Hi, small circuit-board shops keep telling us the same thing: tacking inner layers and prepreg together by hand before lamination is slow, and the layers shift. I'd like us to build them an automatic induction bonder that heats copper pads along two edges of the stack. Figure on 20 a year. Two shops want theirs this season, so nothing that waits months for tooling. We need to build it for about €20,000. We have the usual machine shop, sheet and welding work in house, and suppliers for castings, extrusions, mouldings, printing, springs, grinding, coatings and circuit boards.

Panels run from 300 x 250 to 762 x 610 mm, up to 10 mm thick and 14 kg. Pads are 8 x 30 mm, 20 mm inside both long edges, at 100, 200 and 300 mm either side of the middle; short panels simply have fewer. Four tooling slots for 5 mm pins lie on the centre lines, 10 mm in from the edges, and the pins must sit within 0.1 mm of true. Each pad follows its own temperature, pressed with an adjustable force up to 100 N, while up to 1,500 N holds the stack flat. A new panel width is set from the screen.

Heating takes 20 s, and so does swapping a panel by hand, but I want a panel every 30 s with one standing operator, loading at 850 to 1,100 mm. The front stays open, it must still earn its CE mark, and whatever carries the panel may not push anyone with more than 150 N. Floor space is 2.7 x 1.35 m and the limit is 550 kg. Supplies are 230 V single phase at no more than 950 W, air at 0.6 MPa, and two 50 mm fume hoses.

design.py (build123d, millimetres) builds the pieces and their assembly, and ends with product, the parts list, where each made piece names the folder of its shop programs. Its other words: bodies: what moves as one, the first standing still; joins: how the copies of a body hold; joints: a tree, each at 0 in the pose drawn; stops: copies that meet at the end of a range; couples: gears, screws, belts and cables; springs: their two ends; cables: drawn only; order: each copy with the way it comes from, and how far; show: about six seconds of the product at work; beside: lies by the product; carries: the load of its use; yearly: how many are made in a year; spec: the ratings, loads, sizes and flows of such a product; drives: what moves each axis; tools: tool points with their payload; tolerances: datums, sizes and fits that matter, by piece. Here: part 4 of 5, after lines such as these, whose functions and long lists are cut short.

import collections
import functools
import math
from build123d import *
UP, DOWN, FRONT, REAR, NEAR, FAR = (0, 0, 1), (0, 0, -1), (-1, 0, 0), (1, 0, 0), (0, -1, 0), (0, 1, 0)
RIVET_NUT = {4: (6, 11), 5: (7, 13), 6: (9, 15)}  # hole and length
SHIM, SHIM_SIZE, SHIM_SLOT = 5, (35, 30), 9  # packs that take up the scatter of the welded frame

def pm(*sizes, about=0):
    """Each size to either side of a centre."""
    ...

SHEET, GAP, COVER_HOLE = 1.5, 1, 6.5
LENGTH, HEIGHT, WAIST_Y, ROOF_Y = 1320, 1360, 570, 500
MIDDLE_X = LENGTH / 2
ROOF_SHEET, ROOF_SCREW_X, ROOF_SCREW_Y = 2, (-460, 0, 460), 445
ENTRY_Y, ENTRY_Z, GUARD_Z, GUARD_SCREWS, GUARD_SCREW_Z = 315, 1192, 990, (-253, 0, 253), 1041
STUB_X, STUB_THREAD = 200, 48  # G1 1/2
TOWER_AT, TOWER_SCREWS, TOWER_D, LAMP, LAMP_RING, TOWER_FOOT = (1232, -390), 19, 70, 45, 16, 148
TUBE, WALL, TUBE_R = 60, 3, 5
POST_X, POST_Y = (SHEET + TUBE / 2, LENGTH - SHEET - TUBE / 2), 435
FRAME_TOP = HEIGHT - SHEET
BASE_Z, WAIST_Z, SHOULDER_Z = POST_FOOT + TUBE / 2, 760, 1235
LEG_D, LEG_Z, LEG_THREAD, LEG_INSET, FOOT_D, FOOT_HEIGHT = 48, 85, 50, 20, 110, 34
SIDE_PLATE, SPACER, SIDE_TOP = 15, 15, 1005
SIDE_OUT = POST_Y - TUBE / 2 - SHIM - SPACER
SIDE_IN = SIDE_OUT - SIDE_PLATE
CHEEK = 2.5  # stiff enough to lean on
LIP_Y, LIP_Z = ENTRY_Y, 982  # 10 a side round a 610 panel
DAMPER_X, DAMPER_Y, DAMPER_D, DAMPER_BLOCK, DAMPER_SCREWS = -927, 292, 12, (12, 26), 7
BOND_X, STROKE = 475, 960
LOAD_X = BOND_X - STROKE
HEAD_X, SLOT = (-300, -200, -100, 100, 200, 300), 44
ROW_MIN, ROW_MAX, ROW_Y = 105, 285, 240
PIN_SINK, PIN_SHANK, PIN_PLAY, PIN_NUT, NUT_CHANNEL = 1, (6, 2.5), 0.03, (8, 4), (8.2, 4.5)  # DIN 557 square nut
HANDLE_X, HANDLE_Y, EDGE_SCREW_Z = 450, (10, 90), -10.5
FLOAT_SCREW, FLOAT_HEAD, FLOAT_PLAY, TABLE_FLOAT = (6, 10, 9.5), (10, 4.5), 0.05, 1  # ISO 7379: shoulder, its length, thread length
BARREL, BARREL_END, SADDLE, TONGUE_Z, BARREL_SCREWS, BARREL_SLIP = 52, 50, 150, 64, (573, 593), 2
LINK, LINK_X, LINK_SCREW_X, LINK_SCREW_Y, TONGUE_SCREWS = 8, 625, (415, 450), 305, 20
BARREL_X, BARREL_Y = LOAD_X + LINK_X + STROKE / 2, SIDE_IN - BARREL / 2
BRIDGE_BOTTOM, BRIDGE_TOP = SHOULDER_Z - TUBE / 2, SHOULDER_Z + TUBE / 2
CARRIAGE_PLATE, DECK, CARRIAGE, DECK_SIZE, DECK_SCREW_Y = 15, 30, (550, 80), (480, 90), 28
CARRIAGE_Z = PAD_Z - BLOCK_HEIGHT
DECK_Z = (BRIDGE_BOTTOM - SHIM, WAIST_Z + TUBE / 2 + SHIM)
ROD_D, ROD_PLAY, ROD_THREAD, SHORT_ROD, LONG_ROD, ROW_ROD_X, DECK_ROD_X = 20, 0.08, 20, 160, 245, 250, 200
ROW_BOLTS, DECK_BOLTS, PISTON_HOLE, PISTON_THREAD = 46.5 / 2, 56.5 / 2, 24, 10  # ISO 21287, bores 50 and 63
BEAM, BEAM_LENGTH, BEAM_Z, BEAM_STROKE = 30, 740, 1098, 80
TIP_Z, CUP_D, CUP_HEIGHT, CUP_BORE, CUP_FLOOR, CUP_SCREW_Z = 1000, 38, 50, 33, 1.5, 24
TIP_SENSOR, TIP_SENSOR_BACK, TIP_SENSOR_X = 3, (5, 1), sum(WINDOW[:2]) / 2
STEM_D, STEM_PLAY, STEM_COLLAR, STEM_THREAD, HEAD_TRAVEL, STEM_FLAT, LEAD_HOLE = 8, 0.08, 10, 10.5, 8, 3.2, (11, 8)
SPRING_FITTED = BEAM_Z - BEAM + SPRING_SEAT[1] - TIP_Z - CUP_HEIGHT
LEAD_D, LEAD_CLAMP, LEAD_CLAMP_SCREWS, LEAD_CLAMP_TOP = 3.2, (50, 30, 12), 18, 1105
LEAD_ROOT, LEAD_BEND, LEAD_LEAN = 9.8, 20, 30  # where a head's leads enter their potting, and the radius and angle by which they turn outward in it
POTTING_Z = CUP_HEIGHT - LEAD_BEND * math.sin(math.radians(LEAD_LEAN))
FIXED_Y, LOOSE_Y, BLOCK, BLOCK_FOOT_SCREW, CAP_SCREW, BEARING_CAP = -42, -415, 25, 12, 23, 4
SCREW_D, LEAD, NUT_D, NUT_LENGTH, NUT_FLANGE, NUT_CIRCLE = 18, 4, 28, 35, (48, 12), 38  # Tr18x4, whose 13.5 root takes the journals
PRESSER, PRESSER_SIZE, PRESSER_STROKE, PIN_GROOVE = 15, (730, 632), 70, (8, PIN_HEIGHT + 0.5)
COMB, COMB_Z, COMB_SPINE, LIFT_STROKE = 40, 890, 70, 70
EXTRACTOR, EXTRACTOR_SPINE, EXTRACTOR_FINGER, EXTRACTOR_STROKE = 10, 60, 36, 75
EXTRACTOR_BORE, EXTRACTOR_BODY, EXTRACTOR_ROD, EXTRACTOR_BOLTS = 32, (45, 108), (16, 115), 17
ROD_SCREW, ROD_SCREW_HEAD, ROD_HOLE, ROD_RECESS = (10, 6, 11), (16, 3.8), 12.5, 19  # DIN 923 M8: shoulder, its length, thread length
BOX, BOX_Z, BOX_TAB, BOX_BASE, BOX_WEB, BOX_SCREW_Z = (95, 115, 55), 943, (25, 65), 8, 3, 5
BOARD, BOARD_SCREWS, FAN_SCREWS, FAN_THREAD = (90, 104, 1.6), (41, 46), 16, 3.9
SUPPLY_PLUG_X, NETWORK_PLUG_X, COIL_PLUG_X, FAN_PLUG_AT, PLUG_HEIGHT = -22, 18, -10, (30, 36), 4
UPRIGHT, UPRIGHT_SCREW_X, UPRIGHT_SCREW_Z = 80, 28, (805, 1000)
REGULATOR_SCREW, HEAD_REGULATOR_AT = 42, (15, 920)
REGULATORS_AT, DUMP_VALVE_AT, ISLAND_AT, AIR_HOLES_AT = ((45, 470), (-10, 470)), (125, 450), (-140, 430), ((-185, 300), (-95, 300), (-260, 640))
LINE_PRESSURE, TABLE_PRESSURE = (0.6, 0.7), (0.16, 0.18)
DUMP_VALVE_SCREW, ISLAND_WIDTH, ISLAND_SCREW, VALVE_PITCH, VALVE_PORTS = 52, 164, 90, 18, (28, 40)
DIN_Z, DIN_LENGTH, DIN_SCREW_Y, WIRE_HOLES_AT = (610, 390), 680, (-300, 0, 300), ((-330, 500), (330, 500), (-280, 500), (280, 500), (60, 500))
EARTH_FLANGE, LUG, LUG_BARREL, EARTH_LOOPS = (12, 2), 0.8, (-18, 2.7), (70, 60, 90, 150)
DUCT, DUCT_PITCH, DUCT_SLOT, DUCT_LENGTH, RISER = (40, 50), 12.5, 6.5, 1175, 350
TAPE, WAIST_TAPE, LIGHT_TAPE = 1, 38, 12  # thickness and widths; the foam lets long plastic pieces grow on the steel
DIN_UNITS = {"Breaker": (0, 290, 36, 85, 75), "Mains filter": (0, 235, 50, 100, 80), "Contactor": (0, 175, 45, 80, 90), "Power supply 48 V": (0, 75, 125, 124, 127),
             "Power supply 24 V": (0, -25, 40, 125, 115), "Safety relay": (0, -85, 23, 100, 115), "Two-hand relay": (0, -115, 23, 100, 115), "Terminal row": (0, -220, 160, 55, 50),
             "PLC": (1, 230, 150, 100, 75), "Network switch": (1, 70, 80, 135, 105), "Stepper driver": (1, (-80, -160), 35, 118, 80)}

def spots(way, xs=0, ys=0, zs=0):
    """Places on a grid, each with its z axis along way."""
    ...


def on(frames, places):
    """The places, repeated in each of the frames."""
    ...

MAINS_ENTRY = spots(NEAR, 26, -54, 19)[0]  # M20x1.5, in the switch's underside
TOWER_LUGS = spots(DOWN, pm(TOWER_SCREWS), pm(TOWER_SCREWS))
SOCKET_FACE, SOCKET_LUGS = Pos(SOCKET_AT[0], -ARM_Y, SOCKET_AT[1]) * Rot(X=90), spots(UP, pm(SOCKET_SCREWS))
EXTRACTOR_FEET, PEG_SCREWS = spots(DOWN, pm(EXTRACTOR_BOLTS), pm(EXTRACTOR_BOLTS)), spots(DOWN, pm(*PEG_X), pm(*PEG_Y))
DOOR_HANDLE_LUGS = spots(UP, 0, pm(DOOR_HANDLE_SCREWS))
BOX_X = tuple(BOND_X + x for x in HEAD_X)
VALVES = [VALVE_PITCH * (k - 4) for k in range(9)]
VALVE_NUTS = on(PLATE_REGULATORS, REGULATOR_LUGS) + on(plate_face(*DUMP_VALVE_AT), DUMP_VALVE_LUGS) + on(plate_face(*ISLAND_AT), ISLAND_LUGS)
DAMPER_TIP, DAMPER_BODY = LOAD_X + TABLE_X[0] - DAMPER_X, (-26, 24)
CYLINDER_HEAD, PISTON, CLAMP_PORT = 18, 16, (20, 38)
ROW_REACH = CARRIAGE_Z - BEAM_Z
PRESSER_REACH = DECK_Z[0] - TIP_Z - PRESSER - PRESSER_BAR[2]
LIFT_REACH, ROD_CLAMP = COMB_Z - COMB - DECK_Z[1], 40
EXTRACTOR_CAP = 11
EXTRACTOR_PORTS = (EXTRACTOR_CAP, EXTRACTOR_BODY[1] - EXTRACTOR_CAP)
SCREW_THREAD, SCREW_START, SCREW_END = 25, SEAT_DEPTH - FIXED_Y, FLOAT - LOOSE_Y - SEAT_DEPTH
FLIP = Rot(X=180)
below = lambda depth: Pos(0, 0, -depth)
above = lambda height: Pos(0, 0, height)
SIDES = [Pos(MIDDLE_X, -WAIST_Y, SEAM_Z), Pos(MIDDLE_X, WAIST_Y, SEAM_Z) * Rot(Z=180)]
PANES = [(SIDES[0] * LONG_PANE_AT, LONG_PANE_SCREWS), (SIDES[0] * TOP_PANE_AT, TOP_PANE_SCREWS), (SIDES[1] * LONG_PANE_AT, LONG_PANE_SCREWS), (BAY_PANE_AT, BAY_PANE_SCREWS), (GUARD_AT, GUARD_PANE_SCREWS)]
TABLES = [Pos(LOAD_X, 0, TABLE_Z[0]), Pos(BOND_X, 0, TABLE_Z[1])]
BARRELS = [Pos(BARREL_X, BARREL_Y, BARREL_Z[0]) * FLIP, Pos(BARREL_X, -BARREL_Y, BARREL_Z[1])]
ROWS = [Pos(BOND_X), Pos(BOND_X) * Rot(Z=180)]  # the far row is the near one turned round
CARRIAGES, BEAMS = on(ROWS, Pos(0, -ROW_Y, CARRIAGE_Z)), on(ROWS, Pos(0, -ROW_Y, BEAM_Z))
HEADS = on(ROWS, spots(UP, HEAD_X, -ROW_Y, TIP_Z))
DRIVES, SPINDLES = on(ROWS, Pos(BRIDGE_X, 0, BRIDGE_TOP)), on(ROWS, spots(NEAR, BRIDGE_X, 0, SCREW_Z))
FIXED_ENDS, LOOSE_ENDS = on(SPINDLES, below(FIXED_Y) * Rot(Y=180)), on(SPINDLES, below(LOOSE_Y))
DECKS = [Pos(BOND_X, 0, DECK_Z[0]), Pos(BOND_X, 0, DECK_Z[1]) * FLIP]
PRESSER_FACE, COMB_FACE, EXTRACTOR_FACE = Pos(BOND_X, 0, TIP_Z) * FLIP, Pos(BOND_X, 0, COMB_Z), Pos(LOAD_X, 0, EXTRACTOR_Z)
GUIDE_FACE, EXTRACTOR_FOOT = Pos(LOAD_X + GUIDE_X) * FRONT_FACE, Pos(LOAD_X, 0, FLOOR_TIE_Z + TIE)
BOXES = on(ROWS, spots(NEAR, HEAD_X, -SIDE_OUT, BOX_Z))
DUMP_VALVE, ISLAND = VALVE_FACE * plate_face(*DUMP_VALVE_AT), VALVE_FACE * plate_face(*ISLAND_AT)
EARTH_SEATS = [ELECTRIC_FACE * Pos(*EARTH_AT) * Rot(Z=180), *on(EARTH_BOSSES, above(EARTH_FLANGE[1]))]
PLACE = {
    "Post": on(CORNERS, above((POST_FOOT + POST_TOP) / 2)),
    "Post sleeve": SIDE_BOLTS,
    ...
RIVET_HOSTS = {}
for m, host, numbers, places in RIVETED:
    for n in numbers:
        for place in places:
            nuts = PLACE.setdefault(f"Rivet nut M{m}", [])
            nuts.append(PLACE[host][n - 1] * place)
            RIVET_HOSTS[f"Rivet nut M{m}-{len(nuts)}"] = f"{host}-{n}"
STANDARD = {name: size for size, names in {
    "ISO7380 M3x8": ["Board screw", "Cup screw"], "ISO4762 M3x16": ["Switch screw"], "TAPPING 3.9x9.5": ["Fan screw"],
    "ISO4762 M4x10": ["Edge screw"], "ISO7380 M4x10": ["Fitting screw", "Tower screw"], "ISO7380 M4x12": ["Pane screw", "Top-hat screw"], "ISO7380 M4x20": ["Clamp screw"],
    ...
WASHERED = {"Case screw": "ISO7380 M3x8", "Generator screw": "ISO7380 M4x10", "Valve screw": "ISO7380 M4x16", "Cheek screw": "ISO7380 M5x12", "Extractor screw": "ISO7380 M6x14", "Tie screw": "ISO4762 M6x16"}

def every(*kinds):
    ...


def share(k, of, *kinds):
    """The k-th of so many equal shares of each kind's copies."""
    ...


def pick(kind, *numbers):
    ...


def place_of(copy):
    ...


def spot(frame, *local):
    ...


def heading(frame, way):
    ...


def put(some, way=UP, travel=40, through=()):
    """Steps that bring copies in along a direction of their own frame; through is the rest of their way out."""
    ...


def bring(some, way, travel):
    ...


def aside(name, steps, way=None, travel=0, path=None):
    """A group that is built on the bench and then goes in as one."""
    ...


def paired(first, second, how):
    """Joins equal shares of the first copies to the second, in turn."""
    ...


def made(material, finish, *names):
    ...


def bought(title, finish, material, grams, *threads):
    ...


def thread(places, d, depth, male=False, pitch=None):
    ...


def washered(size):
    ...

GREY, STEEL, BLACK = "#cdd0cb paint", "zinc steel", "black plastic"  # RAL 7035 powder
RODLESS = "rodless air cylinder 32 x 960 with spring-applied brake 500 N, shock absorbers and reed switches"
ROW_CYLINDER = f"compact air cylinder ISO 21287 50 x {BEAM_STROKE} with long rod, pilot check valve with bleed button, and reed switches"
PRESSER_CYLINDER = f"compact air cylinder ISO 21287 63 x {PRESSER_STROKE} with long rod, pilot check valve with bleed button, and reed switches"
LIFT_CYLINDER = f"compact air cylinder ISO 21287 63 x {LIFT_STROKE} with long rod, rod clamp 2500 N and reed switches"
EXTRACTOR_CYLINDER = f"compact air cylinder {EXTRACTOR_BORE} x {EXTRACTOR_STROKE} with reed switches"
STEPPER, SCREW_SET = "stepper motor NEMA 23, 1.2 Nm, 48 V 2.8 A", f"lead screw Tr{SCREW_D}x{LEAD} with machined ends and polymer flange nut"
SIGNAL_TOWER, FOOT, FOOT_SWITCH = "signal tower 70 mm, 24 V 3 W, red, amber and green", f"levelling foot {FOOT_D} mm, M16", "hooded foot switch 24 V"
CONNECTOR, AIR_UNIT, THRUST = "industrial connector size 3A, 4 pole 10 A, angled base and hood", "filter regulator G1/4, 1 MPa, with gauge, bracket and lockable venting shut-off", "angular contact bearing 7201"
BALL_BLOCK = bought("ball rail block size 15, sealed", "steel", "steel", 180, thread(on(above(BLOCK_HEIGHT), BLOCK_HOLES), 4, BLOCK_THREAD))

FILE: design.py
BARREL_THREAD = thread([above(SHEET)], 22, 14 + SHEET, True, 1)
cylinder_threads = lambda bolts: thread(spots(DOWN, pm(bolts), pm(bolts)), 8, 17)
rod_thread = lambda reach: thread(spots(DOWN, 0, 0, -reach), PISTON_THREAD, ROD_THREAD)

PIECES = {
    **made("mild steel S235", GREY, "Post", "Post sleeve", "Post cap", "Leg", "Long tube", "Shoulder tube", "Roof tube", "End tube", "Bridge tube", "Cover bracket", "Switch bracket", "Tie", "Nose tie"),
    **made("steel DC01", GREY, "Near upper cover", "Near lower cover", "Far upper cover", "Far lower cover", "Upper cap", "Lower cap", "Front upper wall", "Front lower wall", "Rear wall",
           "Cover rest", "Door", "Door cap", "Roof", "Floor", "Rib", "Near cheek", "Far cheek", "Nose"),
    **made("galvanised steel DX51D", STEEL, "Valve plate", "Electrical plate"),
    **made("aluminium 6061-T6", "#26282a anodised aluminium", "Side plate", "Far side plate", "Extractor beam", "Extractor yoke"),
    **made("mild steel S235", "blackened steel", "Spacer", "Rail pad", "Extractor plate"),
    **made("mild steel S235", STEEL, "Link", "Bearing cap"),
    **made("PC", "clear", "Long pane", "Top pane", "Bay pane", "Guard pane"),
    **made("PA12", GREY, "Button pocket"),
    **made("aluminium 6061-T6", "#9b9994 anodised aluminium", "Table"),
    **made("aluminium 6061-T6", "aluminium", "Table bracket", "Carriage", "Deck", "Head beam", "Drive base", "Motor plate", "Bearing block", "Nut bracket", "Presser plate", "Presser bar",
           "Anvil comb", "Upright", "Generator base", "Damper block"),
    **made("aluminium 5052-H32", "black paint", "Generator cover"),
    **made("phenolic laminate", "#8d7b64 plastic", "Pin strip", "Centre plate", "Anvil holder"),
    **made("stainless steel 420", "stainless steel", "Registration pin"),
    **made("stainless steel 303", "stainless steel", "Head stem"),
    **made("hardened shaft steel", "steel", "Short rod", "Long rod"),
    **made("phosphor bronze", "bronze", "Bush"),
    **made("PTFE", "white plastic", "Head cup"),
    **made("acetal (POM)", "#27379b plastic", "Peg"),
    **made("spring steel", "steel", "Head spring"),
    **made("FR4", "green plastic", "Generator board"),
    **{name: {"bought": size, **({"finish": STEEL} if size.startswith(("ISO7380", "ISO4032")) else {})} for name, size in STANDARD.items()},
    **{name: washered(size) for name, size in WASHERED.items()},
    "Stud": bought("weld stud ISO 13918 M5x10", "steel", "steel", 2, thread([above(10)], 5, 9, True)),
    "Earth boss": bought("earthing weld stud M5x10 with 12 mm flange", "steel", "steel", 3, thread([above(12)], 5, 10, True)),
    "Earth lug": bought("ring terminal M5 for 2.5 mm2", STEEL, "copper", 2),
    **{f"Rivet nut M{m}": bought(f"blind rivet nut M{m} x {length}, small head, grip to 3", STEEL, "steel", m - 2.5, thread([below(length - m - 1)], m, m + 1)) for m, (d, length) in RIVET_NUT.items()},
    "Pane nut": bought("flanged nylon-insert nut M4", STEEL, "steel", 1.5, thread([above(4.2)], 4, 4.2)),
    **dict.fromkeys(("Side shim", "Shoulder shim", "Deck shim", "Bracket shim", "Pad shim"), bought("pack of slotted machine shims 35 x 30, slot 9, 5 thick in all", "stainless steel", "stainless steel 304", 30)),
    "Foot disc": bought(FOOT, BLACK, "PA6-GF30", 280),
    "Foot stem": bought(FOOT, STEEL, "steel", 190, thread([above(LEG_Z + 40)], 16, 80, True)),
    "Screen": bought("panel PC 12.1 inch with touch screen, 24 V 30 W", "#55585e plastic", "aluminium", 2600),
    "Stop disc": bought("legend disc 60 mm for an emergency stop", "#e6d81e plastic", "ABS", 4),
    "Stop button": bought("emergency stop button 40 mm, 22 mm mount, two contacts 24 V 3 A", "#d8342c plastic", "PA6", 60, BARREL_THREAD),
    "Start button": bought("push button 22 mm mount, 24 V 3 A", "white plastic", "PA6", 30, BARREL_THREAD),
    "Legend holder": bought("legend holder 30 x 53 for a 22 mm button", "#44484a plastic", "PA6", 3),
    "Button nut": bought("ring nut M22x1", BLACK, "PA6", 2, thread([above(6)], 22, 6, pitch=1)),
    "Hose tail": bought("hexagon hose tail G1 1/2 x 50", "stainless steel", "stainless steel 316", 620, thread([Pos()], STUB_THREAD, 16, True, 2.309)),
    "Back nut": bought("back nut G1 1/2", "stainless steel", "stainless steel 316", 80, thread([above(8)], STUB_THREAD, 8, pitch=2.309)),
    "Tower base": bought(SIGNAL_TOWER, BLACK, "PA6", 190, thread(TOWER_LUGS, 4, 9)),
    "Tower ring": bought(SIGNAL_TOWER, "#2a211e plastic", "PA6", 25),
    **{f"{colour} lamp": bought(SIGNAL_TOWER, f"{tint} plastic", "PC", 45) for colour, tint in (("Green", "#0d6b55"), ("Amber", "#f5b21c"), ("Red", "#c4161a"))},
    "Pedal base": bought(FOOT_SWITCH, BLACK, "PA6-GF30", 560),
    "Pedal hood": bought(FOOT_SWITCH, "#e3cd12 plastic", "PC", 260),
    "Pedal socket": bought(CONNECTOR, "#8e979b paint", "zinc", 70),
    "Pedal plug": bought(CONNECTOR, "#8e979b paint", "zinc", 70),
    "Air filter": bought(AIR_UNIT, "#b4b2a4 paint", "aluminium", 330),
    "Filter knob": bought(AIR_UNIT, BLACK, "acetal (POM)", 60),
    "Air gauge": bought(AIR_UNIT, BLACK, "ABS", 50),
    "Air shut-off": bought(AIR_UNIT, "black paint", "aluminium", 30),
    **dict.fromkeys(("Hose grommet", "Cable grommet", "Tower grommet"), bought("grommet for a 20 mm hole", "black rubber", "rubber EPDM", 2)),
    "Plate grommet": bought("grommet for a 40 mm hole", "black rubber", "rubber EPDM", 5),
    "Main switch": bought("enclosed lockable main switch 230 V 16 A", "#d9d9d4 plastic", "PC V0", 320, thread([MAINS_ENTRY], 20, 10, pitch=1.5)),
    "Mains plug": bought("mains inlet plug, two poles and earth, 230 V 16 A, M20", "#2f62b0 plastic", "PA6 V0", 60, thread([Pos()], 20, 9, True, 1.5)),
    "Table rail": bought("ball rail size 15 x 1590", "steel", "steel", 2300),
    "Row rail": bought("ball rail size 15 x 270", "steel", "steel", 390),
    "Extractor rail": bought("ball rail size 15 x 140", "steel", "steel", 200),
    "Table block": BALL_BLOCK, "Row block": BALL_BLOCK, "Extractor block": BALL_BLOCK,
    **dict.fromkeys(("Float screw", "Tongue screw"), bought("shoulder screw ISO 7379 6 x 10, M5", "steel", "steel", 6, thread([below(FLOAT_SCREW[1])], 5, FLOAT_SCREW[2], True))),
    "Extractor rod screw": bought("shoulder screw DIN 923 M8, shoulder 10 x 6", "steel", "steel", 13, thread([below(ROD_SCREW[1])], 8, ROD_SCREW[2], True)),
    "Pin nut": bought("square nut DIN 557 M5", STEEL, "steel", 1.4, thread([above(PIN_NUT[1])], 5, PIN_NUT[1])),
    "Table damper": bought("shock absorber M12x1, stroke 10, 12 J", "blackened steel", "steel", 40, thread([above(DAMPER_BODY[1])], DAMPER_D, DAMPER_BODY[1] - DAMPER_BODY[0], True, 1)),
    "Damper nut": bought("thin nut M12x1, 14 across flats", "blackened steel", "steel", 2, thread([above(4)], DAMPER_D, 4, pitch=1)),
    "Door handle": bought("bar handle 12 x 150, M5 at 120", "black paint", "aluminium", 60, thread(on(FLIP, DOOR_HANDLE_LUGS), 5, 10)),
    "Handle": bought("bar handle 8 x 130, M4 at 80", "#5c5a52 paint", "steel", 55, thread(spots(DOWN, 0, HANDLE_Y), 4, 7)),
    "Drawer cylinder": bought(RODLESS, "aluminium", "aluminium", 4900),
    "Drawer slide": bought(RODLESS, "aluminium", "aluminium", 1100, thread(spots(UP, pm(TONGUE_SCREWS), 0, TONGUE_Z), 5, 15)),
    "Row cylinder": bought(ROW_CYLINDER, "aluminium", "aluminium", 870, cylinder_threads(ROW_BOLTS)),
    "Row piston": bought(ROW_CYLINDER, "chrome", "steel", 420, rod_thread(ROW_REACH)),
    "Presser cylinder": bought(PRESSER_CYLINDER, "aluminium", "aluminium", 1050, cylinder_threads(DECK_BOLTS)),
    "Presser piston": bought(PRESSER_CYLINDER, "chrome", "steel", 700, rod_thread(PRESSER_REACH)),
    "Lift cylinder": bought(LIFT_CYLINDER, "aluminium", "aluminium", 1750, cylinder_threads(DECK_BOLTS)),
    "Lift piston": bought(LIFT_CYLINDER, "chrome", "steel", 620, rod_thread(LIFT_REACH)),
    "Extractor cylinder": bought(EXTRACTOR_CYLINDER, "aluminium", "aluminium", 340, thread(EXTRACTOR_FEET, 6, EXTRACTOR_CAP)),
    "Extractor piston": bought(EXTRACTOR_CYLINDER, "chrome", "steel", 180, thread([above(EXTRACTOR_ROD[1])], 8, 13)),
    "Row motor": bought(STEPPER, "black paint", "steel", 500), "Motor rotor": bought(STEPPER, "steel", "steel", 200),
    "Coupling": bought("clamp coupling 25 x 30, bores 8 and 10", "aluminium", "aluminium", 32),
    "Lead screw": bought(SCREW_SET, "stainless steel", "stainless steel 304", 620, thread([above(-FIXED_Y)], 12, -FIXED_Y - SCREW_THREAD, True, 1)),
    "Lock nut": bought("self-locking slotted round nut M12x1, 21 x 7.6", STEEL, "steel", 9, thread([above(7.6)], 12, 7.6, pitch=1)),
    "Lead nut": bought(SCREW_SET, "#d9c76a plastic", "acetal (POM)", 36),
    "Thrust inner ring": bought(THRUST, "steel", "steel", 12), "Thrust outer ring": bought(THRUST, "steel", "steel", 25),
    "End inner ring": {"bought": "BEARING 6201"}, "End outer ring": {"bought": "BEARING 6201"},
    "Buffer": bought("end stop 12 x 12 with M4 stud, rubber faced", "black rubber", "steel", 5, thread([Pos()], 4, 8, True)),
    "Home switch": bought("inductive proximity switch 10 x 10, 3 mm on all metals, 24 V", "#e58a1f plastic", "PBT-GF30", 15),
    "Head core": bought("ferrite core E30/15/7, N87", "#2b2b2d plastic", "ferrite", 11),
    "Head coil": bought("self-bonded litz wire coil, 40 turns, 48 V 5 A, with thermal fuse", "copper", "copper", 12),
    "Tip sensor": bought("surface thermistor NTC 100 k, 3 mm ceramic button, to 300 C", "white plastic", "ceramic", 0.2),
    "Lead clamp": bought("flat cable clamp 50 x 30", "#d6d2ac plastic", "PA6", 14), "Lead potting": bought("two-part epoxy potting resin, to 130 C", BLACK, "epoxy", 0.5),
    "Ferrite bar": bought("ferrite bar 188 x 30 x 5 with PTFE-glass facing", "#2b2b2d plastic", "ferrite", 135),
    "Fan": bought("fan 40 x 10, 12 V 1 W", BLACK, "PBT-GF30", 14, thread(spots(DOWN, pm(FAN_SCREWS), pm(FAN_SCREWS)), FAN_THREAD, 10, pitch=-1.755)),
    "Regulator": bought("proportional pressure regulator G1/8, 0 to 0.7 MPa, relieving, with gauge, 24 V 3 W", "#c3c4c0 paint", "aluminium", 160),
    "Table regulator": bought("pressure regulator G1/4, preset to 0.16 MPa and sealed", "#c3c4c0 paint", "aluminium", 140),
    "Dump valve": bought("soft-start and dump valve G1/4 with pressure switch, 24 V 2 W", "#3a3b3a plastic", "aluminium", 380),
    "Valve island": bought("valve island, seven 5/3 valves with exhaust throttles and two twin 3/2 valves, 24 V 9 W", "#c9c6b2 plastic", "aluminium", 1120),
    "Top-hat rail": bought("top-hat rail EN 60715 35 x 7.5 x 680", STEEL, "steel", 230),
    **{name: bought(f"{title}, clip for top-hat rail", finish, "PC-ABS V0", grams) for name, title, finish, grams in (
        ("Breaker", "two-pole circuit breaker 230 V 10 A", "white plastic", 230), ("Mains filter", "mains filter 230 V 10 A", "aluminium", 400), ("Contactor", "contactor 230 V 12 A, coil 24 V", "grey plastic", 360),
        ("Power supply 48 V", "power supply 230 V to 48 V 20 A", "aluminium", 1900), ("Power supply 24 V", "power supply 230 V to 24 V 5 A", "aluminium", 600),
        ("Safety relay", "two-channel safety relay 24 V", "yellow plastic", 200), ("Two-hand relay", "two-hand control relay 24 V", "yellow plastic", 200),
        ("Terminal row", "terminal blocks 4 mm2, 24 A, with fuses and earth terminals", "grey plastic", 380),
        ("PLC", "PLC 24 V 12 W, 24 inputs, 16 outputs, two pulse and six analogue outputs", "#4c5560 plastic", 550), ("Network switch", "Ethernet switch 16 ports 24 V 8 W", "#35506e plastic", 800),
        ("Stepper driver", "stepper driver 48 V 4.2 A", BLACK, 260))},
    "Waist duct": bought("slotted cable duct 40 x 50 x 1175", "#85888a plastic", "PVC", 480),
    "Waist tape": bought(f"double-sided acrylic foam tape {WAIST_TAPE} x {TAPE}", "#85888a plastic", "foam", 32),
    "Light tape": bought(f"double-sided acrylic foam tape {LIGHT_TAPE} x {TAPE}", "#85888a plastic", "foam", 5),
    "Riser duct": bought("slotted cable duct 40 x 50 x 350, self-adhesive", "#85888a plastic", "PVC", 150),
    "Chamber light": bought("blue LED strip light 630 mm, 24 V 6 W", "#2850ff plastic", "PC", 90),
}

TABLE_NAMES, ROW_NAMES = ("upper table", "lower table"), ("near", "far")
HEAD_PARTS = ("Head stem", "Head cup", "Head core", "Head coil", "Tip sensor", "Lead potting", "Cup screw", "Head washer", "Head nut")
BODIES = {"frame": every("Post")}
for k, (table, row) in enumerate(zip(TABLE_NAMES, ROW_NAMES)):
    BODIES[table] = share(k, 2, "Table", "Table block", "Table bracket", "Bracket screw", "Table screw", "Float screw", "Edge screw", "Pin strip", "Centre plate", "Insert screw", "Registration pin", "Pin nut", "Handle",
                          "Handle screw", "Link", "Link screw", "Tongue screw", "Drawer slide")
    BODIES[f"{row} row"] = share(k, 2, "Carriage", "Row block", "Carriage screw", "Row cylinder", "Lead nut", "Nut bracket", "Flange screw", "Bracket shim", "Nut bracket screw", "Cylinder screw") + share(k, 4, "Bush")
    BODIES[f"{row} screw"] = share(k, 2, "Lead screw", "Motor rotor", "Coupling", "Lock nut", "Thrust inner ring", "End inner ring")
    BODIES[f"{row} beam"] = share(k, 2, "Head beam", "Row piston", "Guide screw", "Guide nut", "Head spring") + share(k, 3, "Short rod", "Rod screw", "Piston screw")
BODIES |= {f"head {k + 1}": share(k, len(HEADS), *HEAD_PARTS) for k in range(len(HEADS))}
BODIES["presser"] = every("Presser plate", "Presser bar", "Presser screw", "Presser piston", "Long rod") + share(2, 3, "Rod screw", "Piston screw")
BODIES["anvils"] = every("Anvil comb", "Comb screw", "Lift screw", "Lift piston", "Anvil holder", "Ferrite bar", "Anvil screw") + share(2, 3, "Short rod")
BODIES["extractor"] = every("Extractor plate", "Extractor piston", "Extractor rod screw", "Extractor yoke", "Yoke screw", "Extractor block", "Block screw", "Peg", "Peg screw")

JOINTS, STOPS, DRIVEN, COUPLES, SPRINGS = [], [], [], [], []
TABLES_OUT = {"lower table": -STROKE}  # at work, presser, heads and anvils stop on the stack and the table, short of their strokes' ends


def slide(name, parent, frame, way, travel, ends, **more):
    JOINTS.append({"name": name, "type": "slide", "on": parent, "moves": name, "at": spot(frame), "axis": heading(frame, way), "range": list(travel), **more})
    STOPS.extend({"joint": name, "at": at, "between": pair} for at, pair in zip(travel, ends))


def air_slide(name, parent, frame, way, travel, cylinder, bore, speed, brake, pressure=LINE_PRESSURE, **more):
    slide(name, parent, frame, way, travel, (cylinder, cylinder), **more)
    push = math.pi * bore ** 2 / 4  # the working stroke; a cylinder with a rod returns with up to 25% less
    DRIVEN.append({"joint": name, "by": cylinder, "rated": round(pressure[0] * push), "peak": round(pressure[1] * push), "speed": speed, "brake": brake})

for k, (table, row) in enumerate(zip(TABLE_NAMES, ROW_NAMES)):
    air_slide(table, "frame", TABLES[k], REAR, (-k * STROKE, STROKE - k * STROKE), share(k, 2, "Drawer cylinder", "Drawer slide"), 32, 400, True, TABLE_PRESSURE)
    slide(f"{row} row", "frame", CARRIAGES[k], FAR, (ROW_Y - ROW_MAX, ROW_Y - ROW_MIN), [[f"Nut bracket-{k + 1}", buffer] for buffer in share(k, 2, "Buffer")[::-1]])
    JOINTS.append({"name": f"{row} screw", "type": "hinge", "on": "frame", "moves": f"{row} screw", "at": spot(FIXED_ENDS[k]), "axis": heading(SPINDLES[k], UP)})
    COUPLES.append({"follows": f"{row} screw", "drive": f"{row} row", "ratio": 360 / LEAD, "between": share(k, 2, "Lead screw", "Lead nut"), "unit": True})
    DRIVEN.append({"joint": f"{row} row", "by": share(k, 2, "Row motor", "Motor rotor"), "rated": 400, "peak": 600, "speed": 40, "brake": False})  # the screw locks itself
    air_slide(f"{row} beam", f"{row} row", BEAMS[k], UP, (-BEAM_STROKE, 0), share(k, 2, "Row cylinder", "Row piston"), 50, 80, True, after=TABLES_OUT | {"presser": -PRESSER_STROKE})
for k, head in enumerate(HEADS):
    n, row = k + 1, k // len(HEAD_X)
    beam = f"{ROW_NAMES[row]} beam"
    slide(f"head {n}", beam, head, UP, (0, HEAD_TRAVEL), [[f"{kind}-{n}", f"Head beam-{row + 1}"] for kind in ("Head washer", "Head stem")])
    SPRINGS.append({"copy": f"Head spring-{n}", "from": [f"head {n}", spot(head, 0, 0, CUP_HEIGHT)], "to": [beam, spot(head, 0, 0, CUP_HEIGHT + SPRING_FITTED)]})
air_slide("presser", "frame", DECKS[0], UP, (-PRESSER_STROKE, 0), every("Presser cylinder", "Presser piston"), 63, 50, True, after=TABLES_OUT)
air_slide("anvils", "frame", COMB_FACE, UP, (0, LIFT_STROKE), every("Lift cylinder", "Lift piston"), 63, 50, True, after=TABLES_OUT)
air_slide("extractor", "frame", EXTRACTOR_FACE, UP, (0, EXTRACTOR_STROKE), every("Extractor cylinder", "Extractor piston"), EXTRACTOR_BORE, 40, False)

POSTS = every("Post")
JOINS = [
    # MIG seams of the frame
    *paired(every("Post sleeve"), pick("Post", 1, 3, 2, 4), "weld"), *paired(every("Post cap"), POSTS, "weld"), *paired(every("Leg"), every("Post cap"), "weld"),
    *[[copy, post, "weld"] for kind in ("Long tube", "Shoulder tube", "Roof tube") for k, copy in enumerate(every(kind)) for post in POSTS[k % 2::2]],
    *[[copy, post, "weld"] for k in (0, 1) for copy in share(k, 2, "End tube") for post in share(k, 2, "Post")],
    *[[copy, rail, "weld"] for k, rails in enumerate((pick("Long tube", 3, 4), every("Shoulder tube"))) for copy in share(k, 2, "Bridge tube") for rail in rails],
    *paired(every("Cover bracket"), pick("Post", 1, 3, 4, 2), "weld"), ["Switch bracket-1", "Post-4", "weld"],
    # TIG seams of the covers, ground flush
    *paired(every("Upper cap"), every("Near upper cover", "Far upper cover"), "weld"), *paired(every("Lower cap"), every("Near lower cover", "Far lower cover"), "weld"),
    *paired(every("Door cap"), every("Door"), "weld"),
    *paired(every("Cover rest")[::2], every("Lower cap"), "weld"), *paired(every("Cover rest")[1::2], every("Upper cap"), "weld"),
    # spot and stud welds
    *paired(every("Rib"), every("Roof", "Floor"), "weld"), *paired(every("Stud"), every("Near upper cover", "Near cheek"), "weld"),
    *paired(every("Earth boss"), ["Post-3", *every("Rear wall", "Door")], "weld"),
    # rivet nuts, and the plate's self-clinching stud
    *[[nut, host, "crimp"] for nut, host in RIVET_HOSTS.items()], ["Earth stud-1", "Electrical plate-1", "press"],
    *paired(every("Bush"), every("Carriage", "Deck"), "press"),
    *paired(every("End inner ring"), every("Lead screw"), "press"),
    *paired(every("Block dowel"), every("Drive base"), "press"), *paired(every("Block dowel"), every("Bearing block"), "press"),
    *paired(every("Coupling"), every("Lead screw"), "clamp"), *paired(every("Coupling"), every("Motor rotor"), "clamp"),
    *paired(every("Head core"), every("Head stem"), "glue"), *paired(every("Head coil"), every("Head core"), "glue"), *paired(every("Tip sensor"), every("Head coil"), "glue"),
    *paired(every("Lead potting"), every("Head stem"), "glue"), *paired(every("Ferrite bar"), every("Anvil holder"), "glue"),
    *paired(every("Waist tape"), pick("Long tube", 3, 4), "glue"), *paired(every("Waist duct"), every("Waist tape"), "glue"),
    ["Light tape-1", "End tube-3", "glue"], ["Chamber light-1", "Light tape-1", "glue"], *paired(every("Riser duct"), pick("Post", 2, 3), "glue"),
    ["Hose grommet-1", "Front lower wall-1", "snap"], ["Tower grommet-1", "Roof-1", "snap"], *paired(every("Cable grommet"), every("Near cheek", "Switch bracket"), "snap"),
    *paired(every("Plate grommet"), every("Valve plate") * len(AIR_HOLES_AT) + every("Electrical plate") * len(WIRE_HOLES_AT), "snap"),
    *[[copy, f"Top-hat rail-{rail + 1}", "snap"] for name, (rail, *rest) in DIN_UNITS.items() for copy in every(name)],
]


def pane_steps(k, copy):
    first = sum(len(screws) for frame, screws in PANES[:k])
    numbers = range(first + 1, first + len(PANES[k][1]) + 1)
    return put([copy], DOWN, 130) + put(pick("Pane screw", *numbers)) + put(pick("Pane nut", *numbers))


def fitting_steps(k, *parts):
    return bring(every(*parts), heading(PLACE[parts[0]][0], UP), 60) + put(share(k, 3, "Fitting screw")) + put(share(k, 3, "Fitting nut"))


def rivet_steps(*hosts):
    return put([nut for nut, host in RIVET_HOSTS.items() if host in every(*hosts)], UP, 25)


def earth_steps(k):
    return put(pick("Earth lug", k)) + put(pick("Earth nut", k))


def guide_steps(k, plate, cylinder, screws):
    """A plate with its two bushes and its cylinder."""
    return put([plate]) + put(share(k, 4, "Bush"), UP, 60) + put(cylinder, UP, 180) + put(screws, UP, 60)


def row_steps(k):
    own = lambda *kinds: share(k, 2, *kinds)
    heads = [step for n in range(k * len(HEAD_X), (k + 1) * len(HEAD_X)) for step in aside(f"head {n + 1}", [
        *put([f"Head stem-{n + 1}"]), *put([f"Head core-{n + 1}"], DOWN), *put([f"Head coil-{n + 1}"], DOWN), *put([f"Tip sensor-{n + 1}"], DOWN), {"put": [f"Lead potting-{n + 1}"], "in_place": "poured"},
        *put([f"Head cup-{n + 1}"], DOWN, 60), *put([f"Cup screw-{n + 1}"]), *put([f"Head spring-{n + 1}"], UP, 70)], DOWN, 70)]
    beam = put(own("Head beam")) + heads + put(own("Head washer")) + put(own("Head nut")) + put(own("Guide screw")) + put(own("Guide nut"))
    beam += put(share(k, 3, "Short rod")) + put(share(k, 3, "Rod screw"), UP, 60)
    row = guide_steps(k, *own("Carriage"), own("Row cylinder", "Row piston"), own("Cylinder screw")) + put(own("Row block"), DOWN) + put(own("Carriage screw"))
    row += aside(f"{ROW_NAMES[k]} beam", beam, DOWN, 150) + put(share(k, 3, "Piston screw"), UP, 60)
    out, fixed, loose = heading(ROWS[k], NEAR), *own("Bearing block")
    inward = [-v for v in out]
    motor = put(own("Motor plate")) + put(own("Row motor", "Motor rotor"), DOWN) + put(own("Motor screw"), UP, 70)
    drive = [*put(own("Lead screw", "Lead nut")), *bring(own("Nut bracket"), inward, 300), *put(own("Flange screw")), *bring([fixed], inward, 80),
             *[step for n in (0, 1) for step in bring(own("Thrust inner ring", "Thrust outer ring")[n::2], inward, 70)], *put(own("Lock nut")), *put(own("Bearing cap")), *put(own("Cap screw")),
             *bring([loose], out, 50), *put(own("End inner ring", "End outer ring")), *bring(own("Coupling"), inward, 40), *aside(f"{ROW_NAMES[k]} motor", motor, inward, 40),
             *aside(f"{ROW_NAMES[k]} drive base", put(own("Drive base")) + put(own("Buffer")) + put(own("Home switch")) + put(own("Switch screw")), DOWN, 150), *put(own("Pedestal screw")), *put(own("Block dowel"), DOWN)]
    return [*aside(f"{ROW_NAMES[k]} row", row, path=[[125 * v for v in out], [0, 0, -100], [220 * v for v in out]]),
            *aside(f"{ROW_NAMES[k]} drive", drive, path=[[0, 0, 1], [-50 * v for v in out], [0, 0, 220]]), *put(own("Drive screw")), *put(own("Bracket shim"), NEAR, 50), *put(own("Nut bracket screw"))]


def table_steps(k):
    own = lambda *kinds: share(k, 2, *kinds)
    steps = put(own("Table")) + put(own("Pin strip")) + put(own("Registration pin")) + put(own("Pin nut"))
    for n in range(4 * k, 4 * k + 4):
        one = lambda *kinds: share(n, 8, *kinds)
        steps += aside(f"table runner {n + 1}", put(one("Table block")) + put(one("Table bracket")) + put(one("Bracket screw")), DOWN, 40)
    for kind in ("Table screw", "Float screw", "Edge screw", "Centre plate", "Insert screw", "Handle", "Handle screw", "Link", "Link screw"):
        steps += put(own(kind))
    return aside(TABLE_NAMES[k], steps, FRONT, 1200 + k * STROKE) + put(own("Tongue screw"), UP, 22)


def generator_steps(k):
    own = lambda *kinds: share(k, len(BOXES), *kinds)
    lid = put(own("Generator cover")) + put(own("Fan"), UP, 60) + put(own("Fan screw"))
    out = heading(BOXES[k], UP)
    steps = put(own("Generator base")) + put(own("Generator board")) + put(own("Board screw")) + aside(f"generator lid {k + 1}", lid, out, 60) + put(own("Case screw"))
    return aside(f"generator {k + 1}", steps, out, 100)


def cover_steps(k, kind, cap):
    caps = bring(share(k, 2, cap)[:1], heading(SIDES[k], FRONT), 30) + bring(share(k, 2, cap)[1:], heading(SIDES[k], REAR), 30)
    return put(every(kind)) + caps + put(share(k, 2, "Cover rest")[cap == "Upper cap"::2], FAR, 120)


def side_steps(k, kind):
    """A side plate with its two rails."""
    rails, screws = every("Table rail")[k::2], [screw for n in (k, k + 2) for screw in share(n, 4, "Table rail screw")]
    return aside(kind.lower(), put(every(kind)) + put(rails) + put(screws), FRONT, 1400)


def over_side_plate(side):
    """A cheek's lip is hooked over the side plate."""
    return [[0, side * (SIDE_IN - LIP_Y - 2 * CHEEK), 0], [0, 0, SIDE_TOP - LIP_Z + 5], [0, side * 120, 0]]


def outward(some, travel):
    """Each copy comes in from the long side that it lies on."""
    return [step for side in (NEAR, FAR) for step in bring([copy for copy in some if place_of(copy).position.Y * side[1] > 0], side, travel)]


# Screws whose way in has a turn are driven with an angled key. Welded groups are coated, and the cables laid, between these steps
BESIDE_CHEEKS, UNDER_ARM = pick("Wall screw", 3, 7), pick("Wall screw", 1, 2, 5, 6)
ORDER = [
    # the welded frame on its feet
    *put(POSTS), *put(every("Post sleeve"), UP, 80), *put(every("Post cap"), DOWN), *put(every("Leg"), DOWN), *outward(every("Long tube", "Shoulder tube", "Roof tube"), 80),
    *bring(share(0, 2, "End tube"), FRONT, 80), *bring(share(1, 2, "End tube"), REAR, 80), *bring(share(0, 2, "Bridge tube"), UP, 700), *bring(share(1, 2, "Bridge tube"), UP, 200),
    *outward(every("Cover bracket", "Switch bracket"), 40), *put(pick("Earth boss", 1)),
    *rivet_steps("Post", "Long tube", "Shoulder tube", "Roof tube", "End tube", "Bridge tube", "Cover bracket"), *earth_steps(2),
    *[step for k in range(4) for step in aside(f"foot {k + 1}", put(share(k, 4, "Foot disc", "Foot stem")) + put(share(k, 4, "Foot nut"), DOWN, 70), DOWN, 50)],
    # air and electrics in the lower bay
    *aside("valve plate", [*put(every("Valve plate")), *rivet_steps("Valve plate"), *put(pick("Plate grommet", 1, 2, 3)), *put(every("Dump valve", "Valve island", "Table regulator") + pick("Regulator", 1, 2, 3)),
                           *put(every("Valve screw")[:len(VALVE_NUTS)])], path=[[70, 0, 0], [0, 0, 1200]]),
    *put(share(0, 2, "Plate screw")),
    *aside("electrical plate", put(every("Electrical plate")) + put(every("Earth stud"), DOWN) + rivet_steps("Electrical plate"), FRONT, 60), *put(share(1, 2, "Plate screw")),
    *put(every("Plate grommet")[len(AIR_HOLES_AT):], UP, 80), *put(every("Top-hat rail"), UP, 80), *put(every("Top-hat screw")), *earth_steps(1), *put(every(*DIN_UNITS), UP, 80),
    *aside("floor", put(every("Floor")) + put(share(1, 2, "Rib"), DOWN), path=[[0, 0, 25], [0, -950, 0]]), *put(every("Floor screw")),
    # anvil lift, presser and rows
    *aside("lift", guide_steps(3, "Deck-2", every("Lift cylinder", "Lift piston"), share(1, 2, "Deck cylinder screw")), path=[[0, 0, 170], [-800, 0, 0]]), *put(share(1, 2, "Deck shim"), REAR, 50), *put(share(1, 2, "Deck screw"), UP, 60),
    *aside("anvils", [*put(every("Anvil comb")), *put(every("Anvil holder")), *put(every("Anvil screw")), *put(every("Ferrite bar")), *put(share(2, 3, "Short rod")), *put(every("Comb screw"))],
           path=[[0, 0, 170], [-850, 0, 0]]), *put(every("Lift screw")),
    *aside("presser deck", guide_steps(2, "Deck-1", every("Presser cylinder", "Presser piston"), share(0, 2, "Deck cylinder screw")), path=[[0, 0, -125], [-800, 0, 0]]), *put(share(0, 2, "Deck shim"), REAR, 50), *put(share(0, 2, "Deck screw"), UP, 60),
    *bring(every("Presser bar"), FRONT, 800), *put(every("Long rod"), UP, 330), *put(share(2, 3, "Rod screw", "Piston screw"), UP, 50),
    *put(every("Rail pad"), DOWN), *put(every("Pad shim"), REAR, 45), *put(every("Pad screw")),
    *put(every("Row rail"), UP, 30), *put(every("Row rail screw")), *row_steps(0), *row_steps(1),
    {"put": every("Presser plate"), "path": [[0, 0, -20], [-900, 0, 0]]}, *put(every("Presser screw")),
    # side plates, tables and extractor
    *side_steps(0, "Side plate"), *side_steps(1, "Far side plate"), *bring(every("Spacer"), FRONT, 80), *put(every("Side shim"), REAR, 60), *put(every("Side bolt"), UP, 110),
    *[step for k in (0, 1) for step in bring(share(k, 2, "Drawer cylinder", "Drawer slide"), REAR, 1350)],
    *[step for kind, travel, way in (("Barrel screw", 67, -150), ("Barrel bolt", 82, 150)) for screw in every(kind) for step in put([screw], UP, travel, [[way, 0, 0]])],
    *put(every("Barrel washer")), *put(every("Barrel nut")),
    *aside("extractor tie", put(every("Tie")) + put(every("Extractor cylinder", "Extractor piston"), UP, 60) + put(every("Extractor screw")), DOWN, 200), *put(share(1, 2, "Tie screw")),
    *aside("extractor guide", [*put(every("Extractor beam")), *put(every("Extractor rail")), *put(every("Extractor rail screw")), *put(every("Extractor block"), REAR, 150), *put(every("Extractor yoke")),
                               *put(every("Block screw"))], DOWN, 200), *put(every("Beam screw")),
    *aside("extractor", put(every("Extractor plate")) + put(every("Peg")) + put(every("Peg screw")), UP, 200), *put(every("Yoke screw", "Extractor rod screw")),
    *table_steps(1), *table_steps(0), *aside("nose tie", put(every("Nose tie")) + rivet_steps("Nose tie"), FRONT, 60), *put(share(0, 2, "Tie screw"), UP, 20, [[20, 0, 0], [0, 0, -300]]),
    *aside("damper", put(every("Damper block")) + put(every("Table damper"), UP, 50) + put(every("Damper nut")), UP, 100), *put(every("Damper screw")),
    # generators and ducts
    *bring(every("Upright"), UP, 600), *put(every("Upright screw"), UP, 100), *put(every("Shoulder shim"), REAR, 60), *put(every("Shoulder screw"), UP, 40, [[0, 0, 200]]),
    *put(pick("Regulator", 4, 5), UP, 100), *put(every("Valve screw")[len(VALVE_NUTS):]),
    *[step for k in range(len(BOXES)) for step in generator_steps(k)], *put(every("Generator screw")), *put(every("Lead clamp")), *put(every("Clamp screw")),
    *outward(every("Waist tape"), 120), *outward(every("Waist duct"), 120), *put(pick("Riser duct", 1), UP, 12, [[0, 170, 0]]), *put(pick("Riser duct", 2), UP, 12, [[0, -170, 0]]),
    *put(every("Light tape"), DOWN, 20), *put(every("Chamber light"), DOWN, 20), *put(pick("Cable grommet", 2)), *fitting_steps(2, "Main switch"), *put(every("Mains plug")),
    # covers
    *aside("front upper wall", put(every("Front upper wall")) + pane_steps(4, "Guard pane-1"), FRONT, 1020), *aside("rear wall", put(every("Rear wall")) + put(pick("Earth boss", 2)) + earth_steps(3), REAR, 120),
    *put([screw for screw in every("Wall screw") if screw not in BESIDE_CHEEKS + UNDER_ARM]),
    {"put": every("Nose"), "path": [[-25, 0, 0], [0, 0, -60], [-1000, 0, 0]]}, *put(pick("Nose screw", 1, 2)),
    *put(pick("Nose screw", 3), UP, 120, [[0, 0, 30], [0, -200, 0]]), *put(pick("Nose screw", 4), UP, 120, [[0, 0, 30], [0, 200, 0]]), {"put": every("Far cheek"), "path": over_side_plate(1)},
    *aside("near cheek", [*put(every("Near cheek")), *put(share(1, 2, "Stud")), *put(every("Button pocket"), DOWN), *put(share(1, 2, "Stud nut")), *put(every("Legend holder"), UP, 60),
                          *put(every("Start button"), UP, 80), *put(pick("Button nut", 2, 3), UP, 50), *put(pick("Cable grommet", 1)), *fitting_steps(0, "Pedal socket", "Pedal plug")], path=over_side_plate(-1)),
    *put(every("Cheek screw")), *put(BESIDE_CHEEKS),
    *aside("front lower wall", [*put(every("Front lower wall")), *pane_steps(3, "Bay pane-1"), *fitting_steps(1, "Air filter", "Filter knob", "Air gauge", "Air shut-off"), *put(every("Hose grommet"))],
           path=[[-30, 0, 0], [0, 0, -100], [-1000, 0, 0]]), *put(UNDER_ARM),
    *aside("near lower cover", cover_steps(0, "Near lower cover", "Lower cap"), NEAR, 130),
    *aside("far lower cover", cover_steps(1, "Far lower cover", "Lower cap"), FAR, 130),
    *aside("near upper cover", [*cover_steps(0, "Near upper cover", "Upper cap"), *put(share(0, 2, "Stud")), *pane_steps(0, "Long pane-1"), *pane_steps(1, "Top pane-1"), *put(every("Screen"), DOWN, 120),
                                *put(share(0, 2, "Stud nut")), *put(every("Stop disc")), *put(every("Stop button"), UP, 60), *put(pick("Button nut", 1), UP, 50)], NEAR, 130),
    *aside("far upper cover", cover_steps(1, "Far upper cover", "Upper cap") + pane_steps(2, "Long pane-2"), FAR, 130), *put(every("Cover screw")),
    *aside("door", put(every("Door")) + outward(every("Door cap"), 30) + put(pick("Earth boss", 3)) + earth_steps(4) + put(every("Door handle")) + put(every("Door handle screw")), REAR, 120), *put(every("Door screw")),
    *aside("roof", [*put(every("Roof")), *put(share(0, 2, "Rib"), DOWN), *put(every("Hose tail")), *put(every("Back nut")), *put(every("Tower grommet")),
                    *put(every("Tower base", "Green lamp", "Amber lamp", "Red lamp", "Tower ring")), *put(every("Tower screw"))], UP, 60),
    *put(every("Roof screw")), *put(every("Pedal base", "Pedal hood")),
]

# ================================================================ cables and hoses
LEAD_BLACK, LEAD_GREY, LEAD_RED, LEAD_BLUE, EARTH, HOSE = "black rubber", "#8c9094 rubber", "#b3261e rubber", "#2f62b0 rubber", "#9fb52c rubber", "#a9bfcb plastic"
GAP_Y, LOOM_Y, LOOM_Z, FLOOR_Z, TRUNK_Z = SIDE_OUT + (SPACER + SHIM) / 2, ROOF_SCREW_Y - 25, FRAME_TOP - 12, BASE_Z + TUBE / 2 + 5, WAIST_Z + 42
PLATE_X, BEND = LENGTH - SHEET - TUBE, 3.7
LOOP_Z, HANG_Y, SLACK_Z = BRIDGE_BOTTOM - 5, 490, (500, 1080)
RISER_Z = PLACE["Riser duct"][0].position.Z
taken = collections.Counter()


def cable(d, finish, *corners):
    """Straight between its corners and bent round each; a corner (x, y, z, body) goes with that body."""
    at = [Vector(*corner[:3]) for corner in corners]
    ways = [(b - a).normalized() for a, b in zip(at, at[1:])]
    through = [(corners[0], at[0], ways[0])]
    for corner, p, before, after in zip(corners[1:], at[1:], ways, ways[1:]):
        tangent = max(BEND * d * math.tan(math.radians(before.get_angle(after)) / 2), d)
        through += [(corner, p + way * side * tangent, way) for side, way in ((-1, before), (1, after))]
    through.append((corners[-1], at[-1], ways[-1]))
    return {"d": d, "finish": finish, "through": [[(*corner, "frame")[3], [round(v, 1) for v in p], [round(v, 3) + 0.0 for v in way]] for corner, p, way in through]}


def turn_of(what):
    """How many have used this hole, duct or unit before."""
    taken[what] += 1
    return taken[what] - 1


def seat(hole):
    """The next free place in a plate grommet, as y and z."""
    k = turn_of(hole)
    ring, angle = (4.5, 90 * k + 45) if k < 4 else (11.5, 27.5 * k)
    return hole[0] + ring * math.cos(math.radians(angle)), hole[1] + ring * math.sin(math.radians(angle))


def slot(near, middle):
    return middle + DUCT_PITCH * round((near - middle) / DUCT_PITCH)


def terminal(name, top, copy=0):
    """The next free terminal in the top or bottom face of a unit on the top-hat rails."""
    width, height, depth = DIN_UNITS[name][2:]
    across = max(1, int(width / 8) - 1)
    row, column = divmod(turn_of((name, top, copy)), across)
    return spot(PLACE[name][copy], 8 * (column - (across - 1) / 2), height / 2 * (1 if top else -1), 25 + 7 * row)


def jumper(d, finish, source, load, copy=0):
    """A wire from unit to unit: over the top on the upper rail, underneath on the lower one, or across between the rails."""
    rails = DIN_UNITS[source][0], DIN_UNITS[load][0]
    level = rails[0] == rails[1]
    a, b = terminal(source, rails[1] == 0), terminal(load, rails[0] == 0, copy)
    z = (DIN_Z[0] + 79 if rails == (0, 0) else DIN_Z[1] - 88 if level else DIN_Z[1] + 88) + (4 if rails[0] == 0 else -4) * turn_of(rails)
    return cable(d, finish, a, *([(*a[:2], z), (*b[:2], z)] if abs(a[1] - b[1]) > 2 * BEND * d else []), b)


def to_unit(start, hole, name, copy=0):
    """From a cable that hangs or lies at start, through the electrical plate to a unit."""
    (y, z), end = seat(WIRE_HOLES_AT[hole]), terminal(name, DIN_UNITS[name][0] == 1, copy)
    return [start, (*start[:2], z), (PLATE_X - 26, y, z), (end[0], y, z), *[(*end[:2], z)] * (abs(end[1] - y) > 45), end]


def along_floor(x, y, name):
    k = turn_of("floor")
    return [(x, y, FLOOR_Z), *to_unit((PLATE_X - 120 + 5 * k, y, FLOOR_Z), 4, name)]


def in_riser(x, side, layer=0):
    """Down through a riser duct, in at a slot near its top and out at one near its foot."""
    y, high, low = side * (GAP_Y - 4 + 7 * layer), *[RISER_Z + way * DUCT_PITCH * (11 + layer) for way in (1, -1)]
    return [(x, y, high), (x, y + side * 42, high), (x, y + side * 42, low), (x, y, low)]


def from_roof(name, copy=0):
    """Along the near roof tube and down the rear riser; gives the height at which to join, and the way."""
    layer, lane = divmod(turn_of("roof"), 5)
    x, z = TOWER_AT[0] + 4.9 * ((lane + 2) % 5 - 2), LOOM_Z + 4.5 * (2 - lane)
    riser = in_riser(x, -1, layer)
    return (-LOOM_Y + 6 * layer, z), [(x, -LOOM_Y + 6 * layer, z), (x, riser[0][1], BRIDGE_TOP + 15), *riser[:-1], *to_unit(riser[-1], 2, name, copy)]


def overhead(d, finish, corners, name, copy=0):
    """A cable that leaves along corners, rises to the roof and crosses to the loom."""
    (y, z), way = from_roof(name, copy)
    return cable(d, finish, *corners, (*corners[-1][:2], z), (corners[-1][0], y, z), *way)


def along_duct(x, side, lane, level, name):
    """In at the nearest slot of a waist duct, along it, and out to the electrical plate."""
    y, z, end = side * (POST_Y - 3 + 4.5 * lane), TRUNK_Z + 7 + 9 * level, MIDDLE_X + DUCT_PITCH * (29 + 2 * lane + level % 2)
    return [(slot(x, MIDDLE_X), y, z), (end, y, z), *to_unit((end, side * GAP_Y, z), (1 + side) // 2, name)]


def head_lead(k, way):
    """From its potting in the head in one free loop of 340, which takes the travel of stem, beam and row, to the clamp on the side plate; and down to the generator."""
    head, row, x = f"head {k + 1}", f"{ROW_NAMES[k // len(HEAD_X)]} row", way * LEAD_D / 2
    lean, top, out = math.radians(LEAD_LEAN), LOOP_Z - TIP_Z, ROW_Y - SIDE_OUT - LEAD_D / 2
    plug = (COIL_PLUG_X + x, ROW_Y - SIDE_OUT - BOX_BASE - BOARD[2] - PLUG_HEIGHT, BOX_Z + BOARD[1] / 2 - TIP_Z)
    through = [(head, (x, -LEAD_HOLE[0], 8), UP), (head, (x, -LEAD_ROOT, POTTING_Z), UP), (head, (x, -LEAD_ROOT - LEAD_BEND * (1 - math.cos(lean)), CUP_HEIGHT), (0, -math.sin(lean), math.cos(lean))),
               (row, (x, -44, CARRIAGE_Z - CARRIAGE_PLATE - TIP_Z), (0, -0.28, 0.96)), (row, (x, -100, top), NEAR), ("frame", (x, out - 1, top), NEAR), ("frame", (x, out - 22, top - 28), DOWN),
               ("frame", (x, out, LEAD_CLAMP_TOP - TIP_Z), DOWN), ("frame", (x, out, LEAD_CLAMP_TOP - LEAD_CLAMP[1] - TIP_Z), DOWN), ("frame", plug, DOWN)]
    return {"d": LEAD_D, "finish": LEAD_BLACK, "through": [[body, spot(HEADS[k], *at), heading(HEADS[k], way)] for body, at, way in through]}


def generator_cables(k):
    box, side = BOXES[k], (-1, 1)[k // len(HEAD_X)]
    lane = sorted(BOX_X, reverse=True).index(round(box.position.X))
    edge, high, fan = BOARD[1] / 2, BOX_BASE + BOARD[2] + PLUG_HEIGHT, BOX[2] - SHEET - 5
    found = []
    for level, (x, finish, name) in enumerate(((SUPPLY_PLUG_X, LEAD_BLACK, "Terminal row"), (NETWORK_PLUG_X, LEAD_GREY, "Network switch"))):
        plug = spot(box, x, -edge, high)
        way = along_duct(plug[0], side, lane, level, name)
        found.append(cable(4, finish, plug, (*plug[:2], way[0][2] + 50), (way[0][0], plug[1], way[0][2]), *way))
    for way, finish in ((-1, LEAD_BLACK), (1, LEAD_RED)):
        x, y = FAN_PLUG_AT[0] + way, FAN_PLUG_AT[1]
        found += [head_lead(k, way), cable(1.3, finish, *[spot(box, *p) for p in ((20, 10 - way, fan), (x, 10 - way, fan), (x, y, fan), (x, y, high))])]
    under = CUP_FLOOR + TIP_SENSOR_BACK[1] / 2
    sensor = ((TIP_SENSOR_X, -TIP_SENSOR_BACK[0] / 2, under), (TIP_SENSOR_X, -LEAD_HOLE[0], under), (LEAD_D / 2, -LEAD_HOLE[0], 8))
    return [*found, cable(0.8, LEAD_RED, *[(*spot(HEADS[k], *p), f"head {k + 1}") for p in sensor])]


def cover_cable(lane, finish, x, name, *corners):
    """From the near upper cover. It hangs in a loop below the waist, long enough to stand the cover on the floor."""
    way = along_duct(x + 45, -1, lane, 2, name)
    hang = [(x, -HANG_Y, SLACK_Z[1]), (x, -HANG_Y, SLACK_Z[0]), (way[0][0], -HANG_Y, SLACK_Z[0]), (way[0][0], -HANG_Y, way[0][2])]
    return cable(4, finish, *corners, *hang, *way)


def air_line(valve, line, d, *corners):
    """Lines 0 and 1 of a cylinder are its hoses, line 2 the cable of its reed switches; the last corner hangs over the floor."""
    port = spot(ISLAND, VALVES[valve], *((-40, VALVE_PORTS[line]) if line < 2 else (-55, 14)))
    y, z = seat(AIR_HOLES_AT[valve < 4])
    return cable(*((d, HOSE) if line < 2 else (3, LEAD_GREY)), *corners, (*corners[-1][:2], z), (SHEET + TUBE + 30, y, z), (port[0], y, z), (*port[:2], port[2] - 22), port)


def row_lines(k):
    body, wall = f"{ROW_NAMES[k]} row", -ROW_BOLTS - 9.5
    world = lambda *corners: [(*spot(ROWS[k], *corner[:3]), *corner[3:]) for corner in corners]
    x, regulator, found = -UPRIGHT / 2 - 5.5, HEAD_REGULATOR_AT[0] - 20, []
    for line, (start, z) in enumerate(((wall - 12, 10), (wall - 12, BEAM_STROKE + 38), (wall, 60))):
        lane, peak, y = (-80, -66, -73)[line], LOOM_Z - 5, -GAP_Y + (6, -7, 0)[line]
        loop = [(start, -ROW_Y, CARRIAGE_Z + z, body), (lane, -ROW_Y, CARRIAGE_Z + z, body), (lane, -ROW_Y - 10, peak, body), (lane, -SIDE_IN + 10, peak), (lane, -SIDE_IN + 5, CARRIAGE_Z), (x, y, BEAM_Z)]
        if line == 1:  # the down stroke passes the regulator on the upright
            port = [(at, y - 15, HEAD_REGULATOR_AT[1] + up) for up in (12, -12) for at in (x, regulator)]
            found.append(cable(4, HOSE, *world(*loop, *port[:2])))
            loop = [port[3], port[2], (x, y, TRUNK_Z + 30)]
        found.append(air_line(2 + k, line, 4, *world(*loop)))
    return found


def cylinder_lines(line):
    """Drawers, presser, anvil lift and extractor."""
    upper, lower, cap = BARRELS[0].position, BARRELS[1].position, BARREL_X - (STROKE + SADDLE) / 2 - 8
    x, y, z = SHEET + TUBE + 20 + 9 * line, upper.Y + 14 * (line - 1), upper.Z + BARREL / 2
    down = in_riser(x, 1) if line == 2 else [(x + 10, GAP_Y, z + 40)]
    found = [air_line(0, line, 6, (cap, y, z), (cap, y - 10 * (line == 2), down[0][2] + 45 * (line == 2)), *[(x, down[0][1], down[0][2] + 45)] * (line == 2), *down)]
    z = lower.Z + 14 * (line - 1)
    found.append(air_line(6, line, 6, (cap, lower.Y + BARREL / 2, z), (cap, lower.Y + 55, z), (x + 30, lower.Y + 55, z)))
    wall = BOND_X - DECK_BOLTS - 9.5
    start, bend, aside = wall - 12 * (line < 2), wall - (46, 36, 22)[line], 0 if line < 2 else 25
    z, y = DECK_Z[0] + (10, PRESSER_STROKE + 38, 60)[line], GAP_Y + (-6, 1, 7)[line]
    found.append(air_line(4, line, 6, (start, aside, z), (bend, aside, z), (bend, aside + (5, 55, 5)[line], LOOM_Z), (BOND_X - UPRIGHT / 2 - 5.5, y, LOOM_Z)))
    z = DECK_Z[1] - (10, ROD_CLAMP + LIFT_STROKE + 38, 90)[line]
    found.append(air_line(1, line, 6, (start, aside, z), (bend, aside, z)))
    if line == 0:  # its air frees the rod clamp
        found.append(air_line(7, line, 6, *[spot(DECKS[1], at - BOND_X, *CLAMP_PORT) for at in (start, bend)]))
    y, over, port = 70 + 15 * line, TRUNK_Z + 10, (*EXTRACTOR_PORTS, EXTRACTOR_BODY[1] * 2 / 3)[line]
    rise = [spot(EXTRACTOR_FOOT, 0, at, port) for at in (EXTRACTOR_BODY[0] / 2 + 12 * (line < 2), y)] + [(LOAD_X, y, over)] * (line == 0)
    found.append(air_line(5, line, 4, *rise, (LOAD_X + 200, y, rise[-1][2]), (-100, y, TRUNK_Z - 6), (x + 55, y, TRUNK_Z - 6)))
    return found


def brake_lines():
    """The air that frees a table's brake enters its cylinder at the end cap."""
    (_, far, high), (_, near, low) = [barrel.position for barrel in BARRELS]
    cap, x = BARREL_X - (STROKE + SADDLE) / 2 - 28, SHEET + TUBE + 50
    return [air_line(8, 0, 6, (cap, far, high + BARREL / 2), (cap, far, high + 85), (x, GAP_Y, high + 85)),
            air_line(8, 1, 6, (cap, near + BARREL / 2, low), (cap, near + 66, low), (x + 28, near + 66, low))]


def from_arm(name, *corners):
    """Along the arm, over the waist tube and across the floor."""
    y = -ENTRY_Y + 40 + 6 * turn_of("arm")
    return cable(4, LEAD_GREY, *corners, (corners[-1][0], y, TRUNK_Z), (120, y, TRUNK_Z), *along_floor(120, y, name))


def valve_cable(unit, socket, name):
    (y, z), start = seat(AIR_HOLES_AT[2]), spot(unit, *socket)
    return cable(4, LEAD_GREY, start, (start[0] - 10, start[1], z), (start[0] - 10, y, z), (100 + z - 630, y, z), *along_floor(100 + z - 630, y + 20, name))


def regulator_cable(k):
    """From a row's regulator, down beside the upright."""
    corners = [spot(ROWS[k], x, y, z) for x, y, z in ((30, -GAP_Y - 17, HEAD_REGULATOR_AT[1] - 22), (30, -GAP_Y - 17, 865), (55, -GAP_Y, 825))]
    return cable(4, LEAD_GREY, *corners, *along_floor(*corners[-1][:2], "PLC"))


def earth_lead(k):
    """It hangs in a loop from its lug, so that the door can be set down without undoing it."""
    lug, loop = [spot(EARTH_SEATS[k], 0, LUG_BARREL[0] - drop, LUG_BARREL[1]) for drop in (0, EARTH_LOOPS[k])]
    end = terminal("Terminal row", False)
    return cable(4, EARTH, lug, loop, (*end[:2], loop[2]), end)


def hose(d, frame, *corners):
    return cable(d, HOSE, *[spot(frame, *corner) for corner in corners])


SCREEN_BACK, STOP_BACK = PLACE["Screen"][0], PLACE["Stop button"][0]
PEDAL_END = spot(SOCKET_FACE, 0, -96, 25)
